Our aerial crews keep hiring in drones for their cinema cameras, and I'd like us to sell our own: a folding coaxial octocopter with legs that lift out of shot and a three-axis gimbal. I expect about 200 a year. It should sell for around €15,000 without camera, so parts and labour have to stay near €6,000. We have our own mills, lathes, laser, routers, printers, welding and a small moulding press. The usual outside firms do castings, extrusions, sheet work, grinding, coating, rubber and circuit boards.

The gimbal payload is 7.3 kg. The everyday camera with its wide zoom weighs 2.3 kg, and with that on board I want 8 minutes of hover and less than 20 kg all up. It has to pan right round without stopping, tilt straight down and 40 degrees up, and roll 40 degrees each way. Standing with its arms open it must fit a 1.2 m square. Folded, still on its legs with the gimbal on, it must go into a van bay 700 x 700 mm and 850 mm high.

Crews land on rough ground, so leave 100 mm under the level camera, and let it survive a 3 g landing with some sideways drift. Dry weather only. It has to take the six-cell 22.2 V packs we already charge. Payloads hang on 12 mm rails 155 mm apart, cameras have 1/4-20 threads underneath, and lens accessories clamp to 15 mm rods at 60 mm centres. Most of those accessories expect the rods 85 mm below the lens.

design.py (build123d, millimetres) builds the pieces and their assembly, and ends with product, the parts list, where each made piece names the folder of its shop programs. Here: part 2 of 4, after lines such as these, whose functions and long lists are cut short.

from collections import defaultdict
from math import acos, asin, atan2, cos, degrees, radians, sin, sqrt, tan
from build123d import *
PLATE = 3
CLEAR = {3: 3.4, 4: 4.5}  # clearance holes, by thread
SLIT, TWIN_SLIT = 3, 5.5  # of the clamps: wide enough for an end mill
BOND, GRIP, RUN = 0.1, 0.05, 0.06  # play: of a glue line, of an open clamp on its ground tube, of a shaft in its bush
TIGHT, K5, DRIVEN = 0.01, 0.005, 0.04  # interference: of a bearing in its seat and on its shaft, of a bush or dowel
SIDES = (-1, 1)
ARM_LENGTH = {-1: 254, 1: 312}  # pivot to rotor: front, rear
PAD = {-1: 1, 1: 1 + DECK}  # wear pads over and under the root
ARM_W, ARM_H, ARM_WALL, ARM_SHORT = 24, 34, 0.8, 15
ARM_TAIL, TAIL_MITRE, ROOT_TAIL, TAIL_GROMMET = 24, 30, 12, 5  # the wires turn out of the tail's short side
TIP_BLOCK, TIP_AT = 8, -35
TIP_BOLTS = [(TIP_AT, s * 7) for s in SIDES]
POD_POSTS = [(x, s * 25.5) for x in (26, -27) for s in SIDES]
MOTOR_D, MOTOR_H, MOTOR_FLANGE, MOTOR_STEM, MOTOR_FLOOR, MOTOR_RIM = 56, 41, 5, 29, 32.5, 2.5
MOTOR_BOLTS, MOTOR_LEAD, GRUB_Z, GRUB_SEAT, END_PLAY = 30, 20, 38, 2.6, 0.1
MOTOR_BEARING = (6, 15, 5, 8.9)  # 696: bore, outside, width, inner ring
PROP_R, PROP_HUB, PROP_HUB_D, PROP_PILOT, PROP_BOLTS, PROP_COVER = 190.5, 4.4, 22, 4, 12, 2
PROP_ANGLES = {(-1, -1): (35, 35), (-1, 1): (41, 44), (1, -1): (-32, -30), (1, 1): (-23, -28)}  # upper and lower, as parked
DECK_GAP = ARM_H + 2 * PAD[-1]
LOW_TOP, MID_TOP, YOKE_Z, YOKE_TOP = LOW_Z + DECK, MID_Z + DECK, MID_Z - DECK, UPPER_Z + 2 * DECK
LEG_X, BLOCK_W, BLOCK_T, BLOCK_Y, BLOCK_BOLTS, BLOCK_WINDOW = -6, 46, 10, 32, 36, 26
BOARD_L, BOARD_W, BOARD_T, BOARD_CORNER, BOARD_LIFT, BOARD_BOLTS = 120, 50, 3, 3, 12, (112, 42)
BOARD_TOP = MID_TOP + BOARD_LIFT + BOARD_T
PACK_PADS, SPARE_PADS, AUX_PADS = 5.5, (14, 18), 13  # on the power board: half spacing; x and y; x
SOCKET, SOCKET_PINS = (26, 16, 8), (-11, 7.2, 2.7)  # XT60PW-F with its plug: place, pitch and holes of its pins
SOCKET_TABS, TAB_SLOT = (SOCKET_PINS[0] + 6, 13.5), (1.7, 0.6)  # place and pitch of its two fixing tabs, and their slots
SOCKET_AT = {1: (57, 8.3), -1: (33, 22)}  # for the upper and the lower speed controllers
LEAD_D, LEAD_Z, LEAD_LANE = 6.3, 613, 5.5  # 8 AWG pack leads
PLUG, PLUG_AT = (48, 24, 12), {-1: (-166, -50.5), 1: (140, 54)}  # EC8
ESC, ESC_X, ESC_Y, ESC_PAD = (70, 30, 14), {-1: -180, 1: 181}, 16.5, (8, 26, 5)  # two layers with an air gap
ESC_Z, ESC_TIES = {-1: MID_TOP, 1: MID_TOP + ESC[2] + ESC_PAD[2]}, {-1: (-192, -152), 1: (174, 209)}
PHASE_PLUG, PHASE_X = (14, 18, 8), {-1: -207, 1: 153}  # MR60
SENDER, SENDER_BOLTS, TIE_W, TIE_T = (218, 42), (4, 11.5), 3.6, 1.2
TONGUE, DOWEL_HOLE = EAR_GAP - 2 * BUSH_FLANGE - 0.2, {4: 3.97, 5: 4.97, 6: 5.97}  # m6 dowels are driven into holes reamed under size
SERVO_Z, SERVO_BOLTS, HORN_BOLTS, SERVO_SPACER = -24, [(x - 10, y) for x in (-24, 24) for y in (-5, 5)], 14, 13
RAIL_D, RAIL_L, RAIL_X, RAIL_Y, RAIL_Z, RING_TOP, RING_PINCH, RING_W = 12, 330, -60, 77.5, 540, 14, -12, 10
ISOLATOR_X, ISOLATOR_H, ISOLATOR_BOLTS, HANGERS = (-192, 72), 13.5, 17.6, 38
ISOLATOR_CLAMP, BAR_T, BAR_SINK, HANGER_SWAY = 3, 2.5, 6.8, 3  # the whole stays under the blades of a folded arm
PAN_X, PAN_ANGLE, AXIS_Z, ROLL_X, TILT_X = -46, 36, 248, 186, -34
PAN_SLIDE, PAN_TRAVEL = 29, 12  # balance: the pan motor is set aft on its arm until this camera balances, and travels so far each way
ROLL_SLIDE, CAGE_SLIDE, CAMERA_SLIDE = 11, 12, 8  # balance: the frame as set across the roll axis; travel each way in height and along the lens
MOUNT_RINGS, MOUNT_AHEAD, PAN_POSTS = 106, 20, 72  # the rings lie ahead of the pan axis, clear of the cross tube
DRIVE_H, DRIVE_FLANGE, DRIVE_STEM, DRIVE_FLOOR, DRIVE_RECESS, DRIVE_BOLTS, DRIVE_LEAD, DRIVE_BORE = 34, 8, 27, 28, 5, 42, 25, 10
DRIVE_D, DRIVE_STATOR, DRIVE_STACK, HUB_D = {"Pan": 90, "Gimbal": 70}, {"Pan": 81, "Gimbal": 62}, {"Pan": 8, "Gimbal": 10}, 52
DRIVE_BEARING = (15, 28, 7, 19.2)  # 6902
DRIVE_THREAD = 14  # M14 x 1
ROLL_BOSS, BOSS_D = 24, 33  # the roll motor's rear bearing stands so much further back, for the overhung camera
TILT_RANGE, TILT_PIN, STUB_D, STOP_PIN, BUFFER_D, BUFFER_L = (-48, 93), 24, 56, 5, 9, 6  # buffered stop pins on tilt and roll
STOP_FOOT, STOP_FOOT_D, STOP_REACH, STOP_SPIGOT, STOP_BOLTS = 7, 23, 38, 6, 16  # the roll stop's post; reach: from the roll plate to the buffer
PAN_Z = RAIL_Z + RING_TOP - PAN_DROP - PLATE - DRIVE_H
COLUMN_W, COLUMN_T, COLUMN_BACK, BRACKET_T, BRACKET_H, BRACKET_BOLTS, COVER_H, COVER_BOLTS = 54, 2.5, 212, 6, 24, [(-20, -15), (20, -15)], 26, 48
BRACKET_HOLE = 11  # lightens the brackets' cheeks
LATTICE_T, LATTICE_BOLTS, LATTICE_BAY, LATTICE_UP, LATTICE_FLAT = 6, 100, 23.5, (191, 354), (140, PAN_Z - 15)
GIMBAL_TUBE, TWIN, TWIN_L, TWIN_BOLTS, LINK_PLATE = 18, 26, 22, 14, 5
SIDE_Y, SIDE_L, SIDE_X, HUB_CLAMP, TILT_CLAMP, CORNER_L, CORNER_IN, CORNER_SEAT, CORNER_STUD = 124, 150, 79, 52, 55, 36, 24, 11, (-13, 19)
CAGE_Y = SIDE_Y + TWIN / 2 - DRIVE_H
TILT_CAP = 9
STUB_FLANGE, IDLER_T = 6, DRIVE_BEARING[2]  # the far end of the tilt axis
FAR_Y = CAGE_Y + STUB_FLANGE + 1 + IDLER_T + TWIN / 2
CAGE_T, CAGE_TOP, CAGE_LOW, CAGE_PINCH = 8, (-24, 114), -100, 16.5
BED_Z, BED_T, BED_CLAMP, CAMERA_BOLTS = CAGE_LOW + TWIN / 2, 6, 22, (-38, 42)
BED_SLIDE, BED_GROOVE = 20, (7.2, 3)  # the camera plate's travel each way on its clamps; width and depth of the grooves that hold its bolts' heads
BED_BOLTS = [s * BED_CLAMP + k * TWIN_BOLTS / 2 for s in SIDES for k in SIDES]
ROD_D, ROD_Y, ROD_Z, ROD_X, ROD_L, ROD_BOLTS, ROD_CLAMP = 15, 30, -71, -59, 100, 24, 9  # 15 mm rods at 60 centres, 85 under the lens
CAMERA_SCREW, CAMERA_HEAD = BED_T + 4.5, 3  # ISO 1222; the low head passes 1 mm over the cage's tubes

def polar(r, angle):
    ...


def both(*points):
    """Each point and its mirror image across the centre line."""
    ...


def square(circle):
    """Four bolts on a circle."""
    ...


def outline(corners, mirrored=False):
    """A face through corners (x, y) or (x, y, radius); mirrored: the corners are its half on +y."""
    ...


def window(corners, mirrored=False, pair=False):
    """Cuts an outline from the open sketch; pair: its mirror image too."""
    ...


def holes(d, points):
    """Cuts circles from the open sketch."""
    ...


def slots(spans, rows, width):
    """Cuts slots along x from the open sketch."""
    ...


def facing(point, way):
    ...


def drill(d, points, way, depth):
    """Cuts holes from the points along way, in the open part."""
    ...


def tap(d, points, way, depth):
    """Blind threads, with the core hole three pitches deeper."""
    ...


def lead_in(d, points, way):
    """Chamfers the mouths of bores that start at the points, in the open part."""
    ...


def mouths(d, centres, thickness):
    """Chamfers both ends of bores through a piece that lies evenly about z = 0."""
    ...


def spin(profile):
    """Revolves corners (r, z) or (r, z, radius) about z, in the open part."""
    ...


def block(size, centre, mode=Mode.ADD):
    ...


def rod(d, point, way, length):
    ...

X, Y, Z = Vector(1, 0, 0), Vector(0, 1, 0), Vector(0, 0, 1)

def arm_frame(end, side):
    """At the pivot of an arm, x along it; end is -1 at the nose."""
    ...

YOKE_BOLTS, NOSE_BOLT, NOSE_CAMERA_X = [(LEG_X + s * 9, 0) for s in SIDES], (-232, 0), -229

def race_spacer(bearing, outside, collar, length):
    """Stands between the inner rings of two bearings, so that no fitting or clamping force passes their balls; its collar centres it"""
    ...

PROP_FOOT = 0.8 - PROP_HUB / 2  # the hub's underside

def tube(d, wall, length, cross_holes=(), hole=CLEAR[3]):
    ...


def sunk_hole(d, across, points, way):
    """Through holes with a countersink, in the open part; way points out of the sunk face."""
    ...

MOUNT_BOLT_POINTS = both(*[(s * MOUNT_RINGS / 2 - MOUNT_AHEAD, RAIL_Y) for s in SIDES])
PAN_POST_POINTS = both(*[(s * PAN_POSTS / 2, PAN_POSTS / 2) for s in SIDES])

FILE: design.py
def make_mount_plate():
    front, rear = (s * (MOUNT_RINGS / 2 + 8) - MOUNT_AHEAD for s in SIDES)
    with BuildPart() as plate:
        with BuildSketch():
            add(outline([(-43, 36, 20), (front, 70, 3), (front, 85, 3), (rear, 85, 3), (rear, 70, 3), (43, 58, 20)], True))
            slots([(-26, 26)], (-20, 20), 10)
            window([(-22, 42, 4), (22, 42, 4), (18, 72, 4), (-44, 72, 4)], pair=True)
            holes(16, [(0, 0)])
            holes(CLEAR[3], MOUNT_BOLT_POINTS + PAN_POST_POINTS)
        extrude(amount=PLATE)
    return plate.part


# ---- Gimbal
def make_pan_plate():
    with BuildPart() as plate:
        with BuildSketch():
            RectangleRounded(PAN_POSTS + 14, PAN_POSTS + 14, 7)
            holes(56, [polar(54, a) for a in range(0, 360, 90)])
            holes(CLEAR[3], PAN_POST_POINTS)
            holes(CLEAR[4], square(DRIVE_BOLTS))
            holes(DRIVE_BORE, [(0, 0)])
        extrude(amount=PLATE)
    return plate.part


DISH = {"Pan": (14, 6.5), "Roll": (6, 6.5), "Gimbal": (1.5, 1.5)}
STATOR_SEAT, STATOR_BORE, RING_Z, RING_H, HUB_STEP = 14, 34, 13.5, 11, 31


def drive_base(kind, dish, boss=0):
    """dish: how far the rim of its foot is cut back; boss: how far its outer bearing stands back, in a boss that also centres it in the bracket."""
    r, seat, wide, stem = DRIVE_D[kind] / 2, (DRIVE_BEARING[1] - TIGHT) / 2, DRIVE_BEARING[2], STATOR_BORE / 2 - 0.02
    back, spigot = DRIVE_RECESS - boss, BOSS_D / 2
    foot = [(spigot - 0.5, back), (spigot, back + 0.5), (spigot, 0)] if boss else [(16, back), (16, 0)]
    with BuildPart() as base:
        spin([*foot, (r - dish[0], 0), (r, dish[1]), (r, DRIVE_FLANGE), (18, DRIVE_FLANGE), (18, STATOR_SEAT), (stem, STATOR_SEAT), (stem, DRIVE_STEM - 0.4),
            (stem - 0.4, DRIVE_STEM), (seat + 0.3, DRIVE_STEM), (seat, DRIVE_STEM - 0.3), (seat, DRIVE_STEM - wide), (12.5, DRIVE_STEM - wide),
            (12.5, back + wide), (seat, back + wide), (seat, back + 0.3), (seat + 0.3, back)])
        drill(4, square(DRIVE_BOLTS), Z, DRIVE_FLANGE)
        drill(6, [(DRIVE_LEAD, 0)], Z, DRIVE_FLANGE)
    return base.part


def ring_size(kind):
    return DRIVE_D[kind] - 2.6


def drive_bell(kind):
    r, ring, rim = DRIVE_D[kind] / 2, ring_size(kind) / 2 + 0.02, DRIVE_FLANGE + 0.6
    ribs = [corner for z in (25.5, 28, 30.5) for corner in ((r, z), (r - 0.8, z), (r - 0.8, z + 1.5), (r, z + 1.5))]
    seat = (HUB_D + BOND) / 2 - 1  # on the hub's lip, against its shoulder
    with BuildPart() as bell:
        spin([(seat, HUB_STEP), (ring - 1.5, HUB_STEP), (ring - 1.5, RING_Z + RING_H), (ring, RING_Z + RING_H),
            (ring, rim), (r, rim), *ribs, (r, DRIVE_H - 0.8), (r - 0.8, DRIVE_H), (seat, DRIVE_H)])
    return bell.part


def make_pan_base():
    return drive_base("Pan", DISH["Pan"])


def make_pan_bell():
    return drive_bell("Pan")


def make_gimbal_base():
    return drive_base("Gimbal", DISH["Gimbal"])


def make_roll_base():
    return drive_base("Gimbal", DISH["Roll"], ROLL_BOSS)


def make_gimbal_bell():
    return drive_bell("Gimbal")


HUB_END, NUT_END, NUT_D, THREAD_END, NUT_PINS = -4.5, -1.5, 21, 4, 2
SHAFT_CLIP, LINK_CLIP, HUB_CLIP = (5, 11, 0.7, 4.11), (6, 12, 0.7, 5.26), (12, 23, 1.3, 10.24)  # DIN 6799: groove, outside, thickness, gap


def hub(boss):
    """Shaft and output flange in one piece: it carries the load, and the bell only the magnets. A clip behind the nut keeps that from ever running off."""
    r, bore, thread, rim, groove = (DRIVE_BEARING[0] + K5) / 2, DRIVE_BORE / 2, DRIVE_THREAD / 2, HUB_D / 2, HUB_CLIP[0] / 2
    near, far = NUT_END - END_PLAY, NUT_END - END_PLAY - HUB_CLIP[2] - 0.05
    tip = [(bore, HUB_END), (thread - 0.7, HUB_END), (thread, HUB_END + 0.7), (thread, far), (groove, far), (groove, near), (thread, near), (thread, THREAD_END),
        (thread - 0.7, THREAD_END), (thread - 0.7, THREAD_END + 1.5), (r - 0.3, THREAD_END + 1.5), (r, THREAD_END + 1.8)]
    with BuildPart() as shaft:
        spin([*[(x, z - boss) for x, z in tip], (r, DRIVE_STEM), (9.5, DRIVE_STEM), (9.5, DRIVE_FLOOR), (rim, DRIVE_FLOOR), (rim, HUB_STEP), (rim - 1, HUB_STEP),
            (rim - 1, DRIVE_H - 0.3), (rim - 1.3, DRIVE_H), (bore, DRIVE_H)])
        drill(4, [(*p, DRIVE_H) for p in square(DRIVE_BOLTS)], -Z, DRIVE_H - DRIVE_FLOOR)
    return shaft.part


def make_gimbal_hub():
    return hub(0)


def make_roll_hub():
    return hub(ROLL_BOSS)


def hub_spacer(boss):
    return race_spacer(DRIVE_BEARING, 18.5, 24, DRIVE_STEM - DRIVE_RECESS - 2 * DRIVE_BEARING[2] + boss)


def make_hub_spacer():
    return hub_spacer(0)


def make_roll_spacer():
    return hub_spacer(ROLL_BOSS)


def make_hub_nut():
    """Tightened to 5 N m with a pin spanner: it clamps both inner rings and their spacer."""
    thread, r = DRIVE_THREAD / 2, NUT_D / 2
    with BuildPart() as nut:
        spin([(thread, NUT_END), (r - 0.3, NUT_END), (r, NUT_END + 0.3), (r, DRIVE_RECESS - 0.8), (9.5, DRIVE_RECESS - 0.8), (9.5, DRIVE_RECESS),
            (thread, DRIVE_RECESS)])
        drill(NUT_PINS, [(s * (thread + r) / 2, 0, NUT_END) for s in SIDES], Z, 3)
    return nut.part


def motor_face(centre):
    """The holes that a gimbal motor's base asks of the open sketch."""
    holes(centre, [(0, 0)])
    holes(CLEAR[4], square(DRIVE_BOLTS))
    holes(6, [(DRIVE_LEAD, 0)])


def make_motor_bracket():
    with BuildPart() as bracket:
        with BuildSketch():
            Rectangle(64, COLUMN_W)
            motor_face(BOSS_D + BOND)
        extrude(amount=-BRACKET_T)
        for s in SIDES:
            block((64, BRACKET_T, BRACKET_H), (0, s * (COLUMN_W - BRACKET_T) / 2, -BRACKET_H / 2))
            drill(4, [(x, s * COLUMN_W / 2, z) for x, z in BRACKET_BOLTS], -s * Y, BRACKET_T)
            drill(BRACKET_HOLE, [(x / 2, s * COLUMN_W / 2, z) for x, z in BRACKET_BOLTS], -s * Y, BRACKET_T)
            tap(3, [(0, s * COVER_BOLTS / 2, -BRACKET_H)], Z, 10)
    return bracket.part


PAN_BOLTS, ROLL_BOLTS = [(PAN_SLIDE + x, PAN_Z + z) for x, z in BRACKET_BOLTS], [(ROLL_X - z, AXIS_Z + x) for x, z in BRACKET_BOLTS]
LATTICE_POINTS = [p for s in SIDES for p in ((LATTICE_UP[0], LATTICE_UP[1] + s * LATTICE_BOLTS / 2),
    (LATTICE_FLAT[0] + s * LATTICE_BOLTS / 2, LATTICE_FLAT[1]))]


def make_column_plate():
    """One side of the pan arm, which slides on the pan motor's bracket; y is the height above the floor."""
    (first, y), (last, _), foot = *PAN_BOLTS, AXIS_Z - 50  # the foot reaches 10 below where the roll stop strikes
    with BuildPart() as plate:
        with BuildSketch():
            add(outline([(-22, PAN_Z, 3), (-12, PAN_Z - BRACKET_H, 10), (160, PAN_Z - 32, 24), (ROLL_X + 0.5, AXIS_Z + 44, 60), (ROLL_X + 0.5, foot, 3),
                (COLUMN_BACK, foot, 12), (COLUMN_BACK, PAN_Z, 30)]))
            slots([(x - PAN_TRAVEL - CLEAR[4] / 2, x + PAN_TRAVEL + CLEAR[4] / 2) for x in (first, last)], (y,), CLEAR[4])
            holes(CLEAR[4], ROLL_BOLTS)
            holes(CLEAR[3], LATTICE_POINTS)
        extrude(amount=COLUMN_T)
    return plate.part


def make_lattice():
    with BuildPart() as lattice:
        with BuildSketch():
            RectangleRounded(LATTICE_BOLTS + 10, COLUMN_W, 1)
            for x in (-LATTICE_BAY, LATTICE_BAY):
                window([(x - 19, 23, 1.7), (x + 19, 23, 1.7), (x, 2.5, 1.7)], pair=True)
                for s in SIDES:
                    window([(x + s * 21.5, 20, 1.7), (x + s * 21.5, -20, 1.7), (x + s * 2.5, 0, 1.7)])
        extrude(amount=LATTICE_T / 2, both=True)
        for s in SIDES:
            tap(3, [(k * LATTICE_BOLTS / 2, s * COLUMN_W / 2, 0) for k in SIDES], -s * Y, 9)
    return lattice.part


def make_roll_cover():
    with BuildPart() as cover:
        spin([(29, 0), (31, 0), (31, COVER_H - 2), (29, COVER_H), (0, COVER_H), (0, COVER_H - 2), (27.5, COVER_H - 2), (29, COVER_H - 3.5)])
        drill(CLEAR[3], [(0, s * COVER_BOLTS / 2, COVER_H) for s in SIDES], -Z, 2)
        drill(DRIVE_BORE, [(0, 0, COVER_H)], -Z, 2)
    return cover.part


def make_roll_plate():
    with BuildPart() as plate:
        with BuildSketch():
            add(outline([(-HUB_CLAMP - 16, 13, 4), (-22, 26, 20), (22, 26, 20), (HUB_CLAMP + 16, 13, 4)], True))
            holes(DRIVE_BORE, [(0, 0)])
            holes(CLEAR[4], square(DRIVE_BOLTS))
            holes(STOP_SPIGOT, [(HUB_CLAMP, 0)])  # for the stop post, which meets the far column plate
            holes(4, [(s * HUB_CLAMP + k * TWIN_BOLTS / 2, 0) for s in SIDES for k in SIDES])
        extrude(amount=LINK_PLATE)
        sunk_hole(CLEAR[3], BAR_SINK, [(HUB_CLAMP, s * STOP_BOLTS / 2, LINK_PLATE) for s in SIDES], Z)
    return plate.part


def make_stop_post():
    """The roll stop: its wide foot is piloted in the roll plate and screwed to it. A 40 N push on a side tube bends the cone and the tip with 35 MPa"""
    spigot, foot, tip, end = (STOP_SPIGOT - GRIP) / 2, STOP_FOOT_D / 2, STOP_PIN / 2, STOP_REACH + BUFFER_L + 1
    with BuildPart() as stop:
        spin([(0, -3), (spigot - 0.3, -3), (spigot, -2.7), (spigot, 0), (foot, 0), (foot, STOP_FOOT), (6, STOP_FOOT), (tip + 0.7, STOP_REACH), (tip, STOP_REACH),
            (tip, end - 0.5), (tip - 0.5, end), (0, end)])
        drill(3, [(s * STOP_BOLTS / 2, 0, 0) for s in SIDES], Z, STOP_FOOT)
    return stop.part


def make_tilt_plate():
    with BuildPart() as plate:
        with BuildSketch() as sketch:
            Circle(DRIVE_D["Gimbal"] / 2 - 1.5)
            add(outline([(0, 14), (TILT_CLAMP + TWIN_L / 2, 14, 4)], True))
            fillet([v for v in sketch.vertices() if 20 < v.X < 40 and abs(v.Y) > 10], 12)
            motor_face(28)
            for a in (90, 180, 270):
                window([(*polar(r, a + turn), 2) for r, turn in ((19, -14), (28.5, -26), (28.5, 0), (28.5, 26), (19, 14))])
            holes(4, [(TILT_CLAMP + k * TWIN_BOLTS / 2, 0) for k in SIDES])
        extrude(amount=-LINK_PLATE)
    return plate.part


TILT_STOP = polar(TILT_PIN, 180 + sum(TILT_RANGE) / 2)
HORN = 180 - (TILT_RANGE[1] - TILT_RANGE[0]) / 2 - degrees(asin((BUFFER_D / 2 + 0.02) / TILT_PIN))


def make_idler_plate():
    """Carries the far end of the tilt axis in a bonded 6902 bearing; the stop pin travels between its two horns."""
    head = TILT_PIN - BUFFER_D / 2 - 0.5
    with BuildPart() as plate:
        with BuildSketch() as sketch:
            Circle(head)
            add(outline([polar(head - 2, HORN), (*polar(STUB_D / 2, HORN), 1.5), (3, STUB_D / 2, 3), (14, 17, 20), (34, 11, 40), (TILT_CLAMP + TWIN_L / 2, 11, 4)], True))
            fillet([v for v in sketch.vertices() if v.X < 0 and abs(Vector(v).length - head) < 0.01 and abs(v.Y) > 1], 4.2)
            holes(DRIVE_BEARING[1] + GRIP, [(0, 0)])
            slots([(19, 40)], (0,), 10)
            holes(4, [(TILT_CLAMP + k * TWIN_BOLTS / 2, 0) for k in SIDES])
        extrude(amount=IDLER_T)
    return plate.part


def make_idler_stub():
    """Bolted to the far cage side, as the tilt motor's hub is to the near one."""
    r, rim, shoulder = (DRIVE_BEARING[0] + K5) / 2, STUB_D / 2, STUB_FLANGE + 1
    with BuildPart() as stub:
        spin([(5, 0), (rim - 0.3, 0), (rim, 0.3), (rim, STUB_FLANGE), (9.5, STUB_FLANGE), (9.5, shoulder), (r, shoulder), (r, shoulder + IDLER_T - 0.4),
            (r - 0.4, shoulder + IDLER_T), (5, shoulder + IDLER_T)])
        drill(4, square(DRIVE_BOLTS), Z, STUB_FLANGE)
        drill(DOWEL_HOLE[STOP_PIN], [TILT_STOP], Z, STUB_FLANGE)
        drill(11, [polar(18.5, a) for a in (0, 90, 270)], Z, STUB_FLANGE)
    return stub.part


def make_tilt_cap():
    with BuildPart() as cap:
        spin([(DRIVE_BORE / 2, TILT_CAP), (14, TILT_CAP), (16, TILT_CAP - 2), (16, 0), (13.75, 0), (13.75, -2.5), (13.3, -3), (12, -3), (12, TILT_CAP - 3),
            (DRIVE_BORE / 2, TILT_CAP - 3)])
    return cap.part


def twin_bores(centre=0):
    """Two tube bores and the slit between them, cut from the open sketch."""
    holes(GIMBAL_TUBE + GRIP, [(s * TWIN / 2, centre) for s in SIDES])
    with Locations((0, centre)):
        Rectangle(TWIN, TWIN_SLIT, mode=Mode.SUBTRACT)


def make_twin_clamp():
    with BuildPart() as clamp:
        with BuildSketch():
            SlotCenterToCenter(TWIN, TWIN)
            twin_bores()
        extrude(amount=TWIN_L / 2, both=True)
        mouths(GIMBAL_TUBE + GRIP, [(s * TWIN / 2, 0) for s in SIDES], TWIN_L)
        drill(CLEAR[4], [(0, TWIN / 2, s * TWIN_BOLTS / 2) for s in SIDES], -Y, TWIN)
    return clamp.part


def make_corner():
    """The side tubes slide through it; the rear tubes are bonded into its inner face, +y."""
    with BuildPart() as corner:
        with BuildSketch():
            add(outline([(-TWIN, -TWIN / 2, 12.5), (TWIN, -TWIN / 2, 12.5), (TWIN, CORNER_IN, 2), (-TWIN, CORNER_IN, 2)]))
            twin_bores()
        extrude(amount=CORNER_L / 2, both=True)
        drill(GIMBAL_TUBE + BOND, [(s * TWIN / 2, CORNER_IN, 0) for s in SIDES], -Y, CORNER_IN - CORNER_SEAT)
        lead_in(GIMBAL_TUBE + BOND, [(s * TWIN / 2, CORNER_IN, 0) for s in SIDES], -Y)
        mouths(GIMBAL_TUBE + GRIP, [(s * TWIN / 2, 0) for s in SIDES], CORNER_L)
        drill(CLEAR[4], [(0, -TWIN / 2, s * 12) for s in SIDES], Y, TWIN / 2)
        tap(4, [(0, 0, s * 12) for s in SIDES], Y, 14)
        tap(4, [(-TWIN, CORNER_STUD[1], CORNER_STUD[0])], X, 8)
    return corner.part


def make_rear_tube():
    return tube(GIMBAL_TUBE, 1, SIDE_Y + FAR_Y - 2 * CORNER_SEAT)


def make_side_tube():
    return tube(GIMBAL_TUBE, 1, SIDE_L)


def make_cage_tube():
    return tube(GIMBAL_TUBE, 1, 2 * CAGE_Y + 4)


def make_rest_rod():
    return tube(RAIL_D, 1.5, 80)


def make_lens_rod():
    return tube(ROD_D, 1.5, ROD_L)


def make_cage_side():
    """Slides on the four bolts of the tilt axis, to balance the camera in height."""
    (x, y), low, bolt = CAGE_TOP, CAGE_LOW, square(DRIVE_BOLTS)[0][0]
    with BuildPart() as side:
        with BuildSketch():
            add(outline([(-23, 36, 14), (-23, -34, 14), (-13, -48, 10), (-13, low + 13, 3.5), (-26, low + 13, 7), (-26, low - 13, 12.5), (26, low - 13, 12.5),
                (26, low + 13, 7), (13, low + 13, 3.5), (13, -48, 10), (23, -34, 14), (23, 32, 14),
                         (7, 48, 10), (x + 11, y - 7, 2.2), (x + 21, y - 7, 1), (x + 21, y + 7, 1), (x + 11.5, y + 7, 2.2), (x + 8, y + 13, 6),
                         (x - 13, y + 13, 12), (x - 13, y - 13, 10)]))
            twin_bores(low)
            holes(GIMBAL_TUBE + GRIP, [CAGE_TOP])
            with Locations((x + 15, y)):
                Rectangle(16, SLIT, mode=Mode.SUBTRACT)
            window([(-8, -36, 5), (8, -36, 5), (8, low + 26, 5), (-8, low + 26, 5)])
            window([(-16, 38, 4), (3, 38, 4), (x + 7, y - 17, 4), (x - 6, y - 17, 4)])
            SlotCenterToCenter(2 * CAGE_SLIDE, 14, rotation=90, mode=Mode.SUBTRACT)
            with Locations(*[(s * bolt, 0) for s in SIDES]):
                SlotCenterToCenter(2 * (bolt + CAGE_SLIDE), CLEAR[4], rotation=90, mode=Mode.SUBTRACT)
        extrude(amount=CAGE_T / 2, both=True)
        mouths(GIMBAL_TUBE + GRIP, [CAGE_TOP, *[(s * TWIN / 2, low) for s in SIDES]], CAGE_T)
        drill(CLEAR[4], [(0, low - 13, 0)], Y, 13)
        drill(4, [(0, low, 0)], Y, 26)
        drill(CLEAR[3], [(x + CAGE_PINCH, y + 7, 0)], -Y, 7)
        drill(3, [(x + CAGE_PINCH, y, 0)], -Y, 7)
    return side.part


def make_camera_plate():
    """One long slot for 1/4-20 camera screws. A screw that belongs over the cage's tubes is fitted and tightened beside them, with the plate run out;
    plate and camera then slide to balance, and four nuts under the clamps lock them."""
    with BuildPart() as plate:
        with BuildSketch():
            add(outline([(ROD_X - 9, 38, 5), (82, 38, 8)], True))
            for start, end in ((-52, -28), (28, 77)):
                window([(start, 9, 4), (end, 9, 4), (end, 33, 4), (start, 33, 4)], pair=True)
            with Locations((sum(CAMERA_BOLTS) / 2, 0)):
                SlotCenterToCenter(CAMERA_BOLTS[1] - CAMERA_BOLTS[0] + 2 * CAMERA_SLIDE, 6.8, mode=Mode.SUBTRACT)
            slots([(-BED_SLIDE - CLEAR[4] / 2, BED_SLIDE + CLEAR[4] / 2)], BED_BOLTS, CLEAR[4])
            holes(CLEAR[4], both((ROD_X, ROD_BOLTS / 2)))
        extrude(amount=BED_T)
        with BuildSketch(Plane.XY.offset(BED_T)), Locations(*[(0, y) for y in BED_BOLTS]):
            SlotCenterToCenter(2 * BED_SLIDE + 3, BED_GROOVE[0])
        extrude(amount=-BED_GROOVE[1], mode=Mode.SUBTRACT)
    return plate.part


def make_rod_bracket():
    """Stands on the camera plate; two screws from below hold it there and close it on the rods."""
    half = ROD_Z - BED_Z - BED_T
    with BuildPart() as bracket:
        with BuildSketch():
            RectangleRounded(2 * (ROD_Y + 11), 2 * half, 8)
            holes(ROD_D + GRIP, [(s * ROD_Y, 0) for s in SIDES])
            Rectangle(2 * ROD_Y, SLIT, mode=Mode.SUBTRACT)
        extrude(amount=ROD_CLAMP / 2, both=True)
        mouths(ROD_D + GRIP, [(s * ROD_Y, 0) for s in SIDES], ROD_CLAMP)
        drill(CLEAR[4], [(s * ROD_BOLTS / 2, -half, 0) for s in SIDES], Y, half)
        drill(4, [(s * ROD_BOLTS / 2, 0, 0) for s in SIDES], Y, half)
    return bracket.part


# ---- Standard parts
HEADS = {"Cap": ("ISO4762", {3: (5.5, 3, 2.5), 4: (7, 4, 3)}), "Button": ("ISO7380", {3: (5.7, 1.65, 2), 4: (7.6, 2.2, 2.5)}),
    "Flat": ("ISO10642", {3: (6.7, 1.86, 2)})}  # across, high, key


def socket(key, top, depth):
    extrude(Pos(0, 0, top) * outline([polar(key / sqrt(3), a) for a in range(0, 360, 60)]), depth, -Z, mode=Mode.SUBTRACT)


def make_screw(head, d, length):
    across, high, key = HEADS[head][1][d]
    r, out = d / 2, across / 2
    crown = {"Cap": [(r, 0), (out, 0), (out, 0.9 * high), (out - 0.1 * high, high), (0, high)],
             "Button": [(r, 0), (out, 0), (out, 0.15 * high), (0.85 * out, 0.6 * high), (0.5 * out, high), (0, high)],
             "Flat": [(r, -high), (out, 0), (0, 0)]}[head]
    with BuildPart() as screw:
        spin([(0, -length), (r - 0.35, -length), (r, 0.35 - length), *crown])
        socket(key, crown[-1][1], 0.6 * high)
    return screw.part


def make_hex_screw(length):
    """M4, 7 across its flats."""
    with BuildPart() as screw:
        with BuildSketch():
            RegularPolygon(3.5, 6, major_radius=False)
        extrude(amount=2.8)
        spin([(0, -length), (1.65, -length), (2, 0.35 - length), (2, 0), (0, 0)])
    return screw.part


def make_grub_screw(length):
    with BuildPart() as screw:
        spin([(0, -length), (1.15, -length), (1.5, 0.35 - length), (1.5, 0), (0, 0)])
        socket(1.5, 0, 1.5)
    return screw.part


def make_lock_nut(d):
    flats, steel, high = {3: (5.5, 2.4, 4), 4: (7, 3.2, 5)}[d]
    with BuildPart() as nut:
        with BuildSketch():
            RegularPolygon(flats / 2, 6, major_radius=False)
        extrude(amount=steel)
        rod(0.92 * flats, (0, 0, 0), Z, high)
        drill(d, [(0, 0, 0)], Z, high)
    return nut.part


def make_ring(bore, outside, high):
    with BuildPart() as ring:
        with BuildSketch():
            Circle(outside / 2)
            Circle(bore / 2, mode=Mode.SUBTRACT)
        extrude(amount=high)
    return ring.part


def make_grommet(bore, hole, length):
    """A rubber sleeve with a flange under z = 0, a little larger than its hole."""
    r = hole / 2 + 0.05
    with BuildPart() as grommet:
        spin([(bore / 2, -1), (r + 1, -1), (r + 1, 0), (r, 0), (r, length), (bore / 2, length)])
    return grommet.part


def make_cord_grip():
    """A split rubber block that holds two pack leads in the window of a lower block."""
    with BuildPart() as grip:
        Box(BLOCK_WINDOW + 0.4, BLOCK_T, 10)
        drill(LEAD_D, [(s * PACK_PADS, -BLOCK_T / 2, 0) for s in SIDES], Y, BLOCK_T)
    return grip.part


WIRE_LANE, WIRE_PITCH = 7.7, 5  # of the phase wires, in the root block's channels


def make_tail_grommet():
    """A split rubber block that holds the six phase wires clear of the root block's edges."""
    with BuildPart() as grommet:
        Box(TAIL_GROMMET, ARM_W - 2 * ARM_WALL + 0.2, ARM_H - 2 * ARM_WALL + 0.2, align=(Align.MAX, Align.CENTER, Align.CENTER))
        drill(3, [(0, s * WIRE_LANE, k * WIRE_PITCH) for s in SIDES for k in (-1, 0, 1)], -X, TAIL_GROMMET)
    return grommet.part


def make_dowel(d, length):
    with BuildPart() as dowel:
        spin([(0, 0), (0.4 * d, 0), (d / 2, 0.1 * d), (d / 2, length - 0.1 * d), (0.4 * d, length), (0, length)])
    return dowel.part


def make_clip(groove, outside, thickness, gap):
    with BuildPart() as clip:
        with BuildSketch():
            Circle(outside / 2)
            Circle(groove / 2, mode=Mode.SUBTRACT)
            Rectangle(outside, gap, align=(Align.MIN, Align.CENTER), mode=Mode.SUBTRACT)
        extrude(amount=thickness)
    return clip.part


# ---- Bought units
def make_stator(bore, outside, z, stack, teeth):
    """A wound lamination stack"""
    r, root = outside / 2, max(bore / 2 + 3, outside / 2 - 10.5)
    coil = 2 * root * tan(radians(180 / teeth)) - 0.6
    with BuildPart() as stator:
        with BuildSketch(Plane.XY.offset(z)):
            Circle(r)
            Circle(r - 1.5, mode=Mode.SUBTRACT)
            with PolarLocations(r, teeth, 180 / teeth):
                Rectangle(5, 2, mode=Mode.SUBTRACT)
            Circle(root)
            Circle(bore / 2, mode=Mode.SUBTRACT)
            with PolarLocations((r + root) / 2 - 1, teeth):
                Rectangle(r - root, coil / 2)
        extrude(amount=stack)
        with BuildSketch(Plane.XY.offset(z - 2.5)):
            with PolarLocations((r + root) / 2 - 1, teeth):
                Rectangle(r - root - 3, coil)
        extrude(amount=stack + 5)
    return stator.part


def make_magnet_ring(bore, outside, z, high, poles):
    """A steel flux ring with its magnets"""
    with BuildPart() as ring:
        with BuildSketch(Plane.XY.offset(z)):
            Circle(outside / 2)
            Circle(outside / 2 - 1, mode=Mode.SUBTRACT)
            with PolarLocations((bore + outside - 1) / 4, poles):
                Rectangle((outside - bore - 1) / 2, 2.5 * bore / poles)
        extrude(amount=high)
    return ring.part


def make_drive_stator(kind):
    return make_stator(STATOR_BORE, DRIVE_STATOR[kind], STATOR_SEAT, DRIVE_STACK[kind], 24)


def make_drive_magnets(kind):
    return make_magnet_ring(DRIVE_STATOR[kind] + 0.8, ring_size(kind), RING_Z, RING_H, 28)


def make_case(length, width, high, edge=2, fins=0):
    """An electronic unit or a pack, standing on z = 0."""
    with BuildPart() as case:
        with BuildSketch(Plane.YZ):
            with Locations((0, high / 2)):
                RectangleRounded(width, high, edge)
            if fins:
                with Locations((0, high)), GridLocations(width / (fins + 1), 1, fins, 1):
                    Rectangle(2, 6, mode=Mode.SUBTRACT)
        extrude(amount=length / 2, both=True)
    return case.part


def make_plug(length, wide, high):
    """A mated pair of keyed plugs, which part along x."""
    with BuildPart() as plug:
        with BuildSketch(Plane.YZ):
            add(outline([(-wide / 2, 0, 1), (wide / 2, 0, high / 2 - 0.1), (wide / 2, high, high / 2 - 0.1), (-wide / 2, high, 1)]))
        extrude(amount=length / 2, both=True)
        block((0.6, wide, 1), (0, 0, high), Mode.SUBTRACT)
    return plug.part


def make_socket():
    """An XT60PW-F with its plug; its two pins and two fixing tabs are soldered through the board, so the tabs take the plugging force"""
    with BuildPart() as board_socket:
        add(make_plug(*SOCKET))
        for s in SIDES:
            rod(SOCKET_PINS[2] - 0.2, (SOCKET_PINS[0], s * SOCKET_PINS[1] / 2, 1), -Z, BOARD_T + 1.5)
            block((TAB_SLOT[0] - 0.5, TAB_SLOT[1] - 0.2, 2 * BOARD_T + 1), (SOCKET_TABS[0], s * SOCKET_TABS[1] / 2, 0))
    return board_socket.part


def make_puck():
    with BuildPart() as puck:
        spin([(0, 0), (31, 0), (31, 9, 2), (24, 13.5, 12), (0, 13.5)])
    return puck.part


NOSE_BOSS = (NOSE_BOLT[0] - NOSE_CAMERA_X, 0, DECK_GAP)


def make_nose_camera():
    """Its boss is screwed to the upper deck."""
    with BuildPart() as camera:
        block((20, 26, 30), (0, 0, 15))
        rod(7, NOSE_BOSS, -Z, 7)
        drill(3, [NOSE_BOSS], -Z, 7)
        rod(12, (-10, 0, 19), -X, 22)
        rod(15, (-25, 0, 19), -X, 8)
        drill(11, [(-33, 0, 19)], X, 1.5)
    return camera.part


def make_video_sender():
    """Hangs on edge under z = 0, beside the way by which the rear pack slides out, with its aerial bent down."""
    with BuildPart() as sender:
        block((30, 10, 28), (0, 0, -14))
        drill(3, [(x, 0, 0) for x in SENDER_BOLTS], -Z, 7)
        rod(8, (15, 0, -23), X, 40)
        rod(9, (56, 0, -16), -Z, 105)
    return sender.part


def make_isolator():
    """Six turns of sheathed 1.2 wire rope through two tapped bars, with 7 mm of stroke. The four sink 0.9 mm under this camera, 1.6 under
    the rated payload, and 5.7 at most with that in a 3 g landing; drift on top of that lays bar on bar, and the ropes take no more. Drawn rigid"""
    low, high = ISOLATOR_CLAMP / 2, ISOLATOR_H - ISOLATOR_CLAMP / 2
    with BuildPart() as isolator:
        for z in (low, high):
            block((28, 7, ISOLATOR_CLAMP), (0, 0, z))
        for k in range(6):
            path = Plane.YZ.offset(4.4 * k - 11) * outline([(s * 13, z, 5) for s, z in ((1, low), (1, high), (-1, high), (-1, low))]).outer_wire()
            sweep(Face(Wire.make_circle(1.2, Plane(path @ 0, z_dir=path % 0))), path)
        for s in SIDES:
            drill(3, [(s * ISOLATOR_BOLTS / 2, 0, 0)], Z, ISOLATOR_H)
    return isolator.part

def make_strap(wide, high, edge):
    """A closed loop of 1.5 webbing round wide x high, from z = 0 up."""
    with BuildPart() as strap:
        with BuildSketch(Plane.YZ):
            for grow, mode in ((1.5, Mode.ADD), (0, Mode.SUBTRACT)):
                add(outline([(s * (wide / 2 + grow), z, r + grow) for s, z,
                    r in ((1, -grow, 0.1), (1, high + grow, edge), (-1, high + grow, edge), (-1, -grow, 0.1))]), mode=mode)
        extrude(amount=8, both=True)
    return strap.part


def make_tie(*corners):
    """A cable tie drawn tight round corners (y, z) and their mirror images."""
    with BuildPart() as tie:
        with BuildSketch(Plane.YZ):
            inside = outline([*corners, *[(-y, z) for y, z in reversed(corners)]])
            add(inside)
            offset(amount=TIE_T)
            add(inside, mode=Mode.SUBTRACT)
        extrude(amount=TIE_W / 2, both=True)
    return tie.part


def make_clamp_lever():
    with BuildPart() as lever:
        rod(3, (0, 0, -12), Z, 12)
        rod(7, (0, 0, 0), Z, 8)
        with BuildSketch(Plane.XY.offset(6)):
            add(outline([(-6, 6, 5), (14, 6, 20), (36, 3.5, 3)], True))
        extrude(amount=5)
    return lever.part


def make_servo():
    """The output points to -z; the screws bear on the lugs at z = 0."""
    with BuildPart() as servo:
        block((40.5, 20, 38), (-10, 0, 8))
        block((55, 18, 2.5), (-10, 0, -1.25))
        drill(CLEAR[3], [(x, y, 0) for x, y in SERVO_BOLTS], -Z, 2.5)
        drill(6, [(0, 0, -11)], Z, 8)
    return servo.part


def make_servo_horn():
    with BuildPart() as horn:
        rod(6, (0, 0, -11), Z, 8)
        rod(20, (0, 0, -15), Z, 3.5)
        rod(9, (0, 0, -12), Z, 1)
        drill(3, [(0, s * HORN_BOLTS / 2, -15) for s in SIDES], Z, 3.5)
    return horn.part


def make_slip_ring():
    with BuildPart() as capsule:
        rod(DRIVE_BORE - BOND, (0, 0, 0), -Z, 24)
        rod(20, (0, 0, 0), Z, 2)
        drill(5, [(0, 0, -24)], Z, 20)
        drill(7, [(0, 0, -20)], Z, 16)
    return capsule.part


def make_slip_ring_rotor():
    with BuildPart() as rotor:
        rod(4.9, (0, 0, -20), -Z, 18)
        rod(6.9, (0, 0, -4), -Z, 16)
    return rotor.part


CAMERA_FOOT, LENS_SEAT, LENS_Z = BED_Z + BED_T, -51, 14


def make_camera():
    """The payload, from the tilt axis."""
    with BuildPart() as camera:
        with BuildSketch(Plane.YZ.offset(-40)):
            add(outline([(-60, CAMERA_FOOT, 6), (60, CAMERA_FOOT, 6), (60, 56, 6), (44, 80, 4), (-44, 80, 4), (-60, 56, 6)]))
        extrude(amount=162)
        with BuildSketch(Plane.XZ):
            for z in (CAMERA_FOOT - 1, 81):
                add(outline([(130, z), (130, z * 0.6), (100, z)]))
        extrude(amount=70, both=True, mode=Mode.SUBTRACT)
        block((70, 46, 6), (15, 0, 83))  # top plate
        block((8, 62, 34), (-43, 0, 68))  # front plate
        for z in (62, 76):
            drill(5, [(-47, y, z) for y in range(-24, 25, 12)], X, 3)
        drill(5, [(x, y, 86) for x in (15, 30) for y in (-12, 0, 12)], -Z, 3)
        rod(72, (-40, 0, LENS_Z), -X, -40 - LENS_SEAT)
        drill(54, [(LENS_SEAT, 0, LENS_Z)], X, 3)  # bayonet
        drill(58, [(LENS_SEAT + 3, 0, LENS_Z)], X, 2)
        block((78, 4, 44), (62, -60, 26))  # control panel
        block((22, 6, 90), (-22, -60, -14))
        for x in range(32, 96, 15):
            for z in (14, 26, 38):
                block((9, 3, 5), (x, -62, z))
        rod(16, (-30, -56, 30), -Y, 14)  # filter dial
        rod(24, (104, -56, -20), -Y, 8)
        drill(6.35, [(x, 0, CAMERA_FOOT) for x in CAMERA_BOLTS], Z, 8)
    return camera.part


def make_lens():
    with BuildPart() as lens:
        spin([(0, -5), (29, -5), (29, -3), (27, -3), (27, 0), (31, 0), (31, 14), (37, 20), (37, 26), (39, 26), (39, 46), (37, 46), (37, 70), (39.5, 70),
            (39.5, 92), (38, 92), (38, 96), (41, 99), (41, 111), (38, 111), (36, 104), (28, 104), (14, 107), (0, 108)])
        block((8, 22, 12), (35, 0, 58))
    return lens.part


def make_camera_screw():
    with BuildPart() as screw:
        rod(6.35, (0, 0, 0), -Z, CAMERA_SCREW)
        rod(13, (0, 0, 0), Z, CAMERA_HEAD)
        socket(4, CAMERA_HEAD, 2.5)
    return screw.part


# ---- Putting it together: each copy gets its place, its body and its step here
# Every screw, stud, dowel and nut without a nylon insert is set with threadlocker, which no join names
PLACES, BODIES, JOINS, JOINTS, DRIVES, STOPS, LOOPS, CABLES = defaultdict(list), defaultdict(list), [], [], [], [], [], []
HERE, FLIP, UPRIGHT, ACROSS = Pos(), Rot(180, 0, 0), Rot(90, 0, 0), Plane.YZ.location


def spot(frame, point=(0, 0, 0)):
    return [round(v, 4) for v in (frame * Pos(point)).position]


def heading(frame, way):
    return [round(v, 6) for v in (frame * Pos(Vector(way).normalized())).position - frame.position]


def at(points, z=0):
    return [Pos(x, y, z) for x, y in points]


def copy_of(piece, body, place):
    PLACES[piece].append(place)
    BODIES[body].append(f"{piece}-{len(PLACES[piece])}")
    return BODIES[body][-1]


def join(how, base, *copies):
    JOINS.extend([base, copy, how] for copy in copies)


class Bench:
    """The steps of one sub-assembly, in its own frame."""

    def __init__(self, name, body, frame=HERE):
        self.name, self.body, self.frame, self.steps = name, body, frame, []

    def step(self, copies, way, travel):
        self.steps.append({"put": copies, "from": heading(self.frame, way), "travel": travel})
        return copies

    def put_all(self, piece, places, way=Z, travel=40, body=None):
        return self.step([copy_of(piece, body or self.body, self.frame * place) for place in places], way, travel)

    def put(self, piece, place=HERE, way=Z, travel=40, body=None):
        return self.put_all(piece, [place], way, travel, body)[0]

    def screws(self, piece, points, way, body=None):
        """Screws and nuts that bear on the points and face way."""
        return self.put_all(piece, [facing(p, way) for p in points], way, 6 + float(piece.partition("x")[2] or 4), body)

    def unit(self, parts, place, way, travel=40):
        """The fixed and the moving part of one bought unit."""
        return self.step([copy_of(piece, body, self.frame * place) for piece, body in parts], way, travel)

    def tie(self, piece, place):
        self.steps.append({"put": [copy_of(piece, self.body, self.frame * place)], "in_place": "tied"})
        return self.steps[-1]["put"][0]

    def take(self, other, way, travel):
        self.steps.append({"group": other.name, "steps": other.steps})
        self.step(["@" + other.name], way, travel)


def level(points, z):
    return [(x, y, z) for x, y in points]


def hinge(name, on, frame, axis=Z, **more):
    JOINTS.append({"name": name, "type": "hinge", "on": on, "moves": name, "at": spot(frame), "axis": heading(frame, axis), **more})


def bearings(motor, piece, spacer, moves, low, high):
    """Two bearings go into a motor's base from its ends, with the spacer between their inner rings; low and high: its two faces."""
    parts, wide = ((piece, motor.body), (piece + " race", moves)), {"Motor bearing": MOTOR_BEARING, "Gimbal bearing": DRIVE_BEARING}[piece][2]
    first = motor.unit(parts, Pos(0, 0, low), -Z)
    motor.put(spacer, Pos(0, 0, low + wide), Z, 50, moves)
    return [first, motor.unit(parts, Pos(0, 0, high - wide), Z)]


def lift_motor(name, arm_body, frame, turn, hand):
    """A motor on its pod plate. frame: its mounting face; turn: where its propeller is parked."""
    motor, spun = Bench(name + " motor", arm_body, frame), Rot(0, 0, turn)
    base = motor.put("Motor base")
    rings = bearings(motor, "Motor bearing", "Motor spacer", name, 0, MOTOR_STEM)
    stator = motor.put("Motor stator")
    rotor = Bench(name + " bell", name, frame * spun)
    bell, shaft, magnets = rotor.put("Motor bell"), rotor.put("Motor shaft", way=-Z, travel=50), rotor.put("Motor magnets", way=-Z)
    rotor.screws("Grub screw M3x6", [(0, GRUB_SEAT + 6, GRUB_Z)], Y)
    motor.take(rotor, Z, 50)  # pressed home with the lower inner ring on the anvil
    join("snap", shaft, motor.put("Shaft clip", Pos(0, 0, -END_PLAY - SHAFT_CLIP[2]), -X, 12, name))
    motor.put("Pod plate", Pos(0, 0, -PLATE), -Z)
    motor.screws("Cap screw M3x8", level(square(MOTOR_BOLTS), -PLATE), -Z)
    join("press", base, motor.put("Motor grommet", Pos(MOTOR_LEAD, 0, -PLATE), -Z))
    join("press", base, *[outer for outer, _ in rings])
    join("press", shaft, bell, *[inner for _, inner in rings])
    join("glue", base, stator)
    join("glue", bell, magnets)
    hinge(name, arm_body, frame)
    DRIVES.append({"joint": name, "by": [stator, magnets], "rated": 0.6, "peak": 1.0, "speed": 52000})
    prop = Bench(name + " propeller", name, frame * spun)
    prop.put(*(("Upper propeller", Pos(0, 0, MOTOR_H - PROP_FOOT)) if hand > 0 else ("Lower propeller", Pos(0, 0, MOTOR_H + PROP_HUB + PROP_FOOT) * FLIP)))
    prop.put("Propeller cover", Pos(0, 0, MOTOR_H + PROP_HUB))
    prop.screws("Button screw M3x12", [(s * PROP_BOLTS / 2, 0, MOTOR_H + PROP_HUB + PROP_COVER) for s in SIDES], Z)
    return motor, prop.steps


END, SIDE, LEVEL = {-1: "front", 1: "rear"}, {-1: "left", 1: "right"}, {1: "upper", -1: "lower"}
CORNERS = [(end, side) for end in SIDES for side in SIDES]


def build_arm(end, side, propellers):
    corner, frame, length, kind = f"{END[end]} {SIDE[side]}", arm_frame(end, side), ARM_LENGTH[end], END[end].capitalize()
    bench, face = Bench(corner + " arm", corner + " arm", frame), ARM_H / 2 + PLATE
    beam = bench.put(kind + " arm", HERE if end * side > 0 else FLIP)  # the tail's long side toward its stop post
    root = bench.put("Root block", UPRIGHT, -X, 130)
    tip = bench.put("Tip block", Plane((length + TIP_AT, 0, 0), -Y, -X).location, X)
    join("glue", beam, root, tip, bench.put(kind + " pad", Pos(0, 0, ARM_H / 2)), bench.put(kind + " pad", Pos(0, 0, -ARM_H / 2 - PAD[end]), -Z))
    join("press", beam, bench.put("Tail grommet", Pos(-ROOT_TAIL, 0, 0), -X))
    washers = [bench.put(kind + " washer", facing((0, 0, s * ARM_H / 2), s * Z), s * Z) for s in SIDES]
    join("glue", beam, *washers)
    posts, parked = [(length + x, y) for x, y in POD_POSTS], {}
    for hand, angle in zip((1, -1), PROP_ANGLES[end, side]):
        turn, rotor = hand * (angle - frame.orientation.Z), f"{corner} {LEVEL[hand]} rotor"
        motor, steps = lift_motor(rotor, bench.body, frame * Pos(length, 0, hand * face) * (HERE if hand > 0 else FLIP), turn, hand)
        bench.take(motor, hand * Z, 40)
        if hand > 0:
            bench.put_all("Pod post", at(posts, -ARM_H / 2), -Z)
        bench.screws("Button screw M3x10", level(posts, hand * face), hand * Z)
        propellers += steps
        parked[rotor] = round((90 - turn) % 180 - 90, 1)  # blades in line with the arm
    bolts = [(length + x, y) for x, y in TIP_BOLTS]
    bench.screws("Cap screw M3x45", level(bolts, face), Z)
    bench.screws("Lock nut M3", level(bolts, -face), -Z)
    return bench, beam, washers[0], parked


GIMBAL_PACK, GIMBAL_PACK_Z, CONTROLLER_X, GIMBAL_PLUG_X = (90, 40, 44), 366, 122, 134


def plug_frame(end):
    """At a pack's plug, which lies along the pack with free room for its half to draw off; the current flows along x."""
    return Pos(*PLUG_AT[end], LOW_TOP) * Rot(0, 0, 180 * (end > 0))


def socket_frame(end, side, high):
    """At a speed controller's socket on the power board; its plug draws off along x: lengthwise for an upper controller, sideways for a lower."""
    x, y = SOCKET_AT[high]
    return Pos(LEG_X + end * x, side * y, BOARD_TOP) * Rot(0, 0, 90 - 90 * end if high > 0 else 90 * side)


def socket_pins(end, side, high, pair=SOCKET_PINS):
    """Its plus and its minus pin, or its two tabs, from the middle of the board."""
    return [tuple(spot(Pos(-LEG_X, 0, 0) * socket_frame(end, side, high), (pair[0], pole * pair[1] / 2, 0))[:2]) for pole in (1, -1)]


def phase_frame(end, side, high):
    """At the phase plug on a speed controller's flank; it draws off toward the nose."""
    return Pos(PHASE_X[end], side * (ESC_Y + (ESC[1] + PHASE_PLUG[1]) / 2), ESC_Z[high] + 1.5)
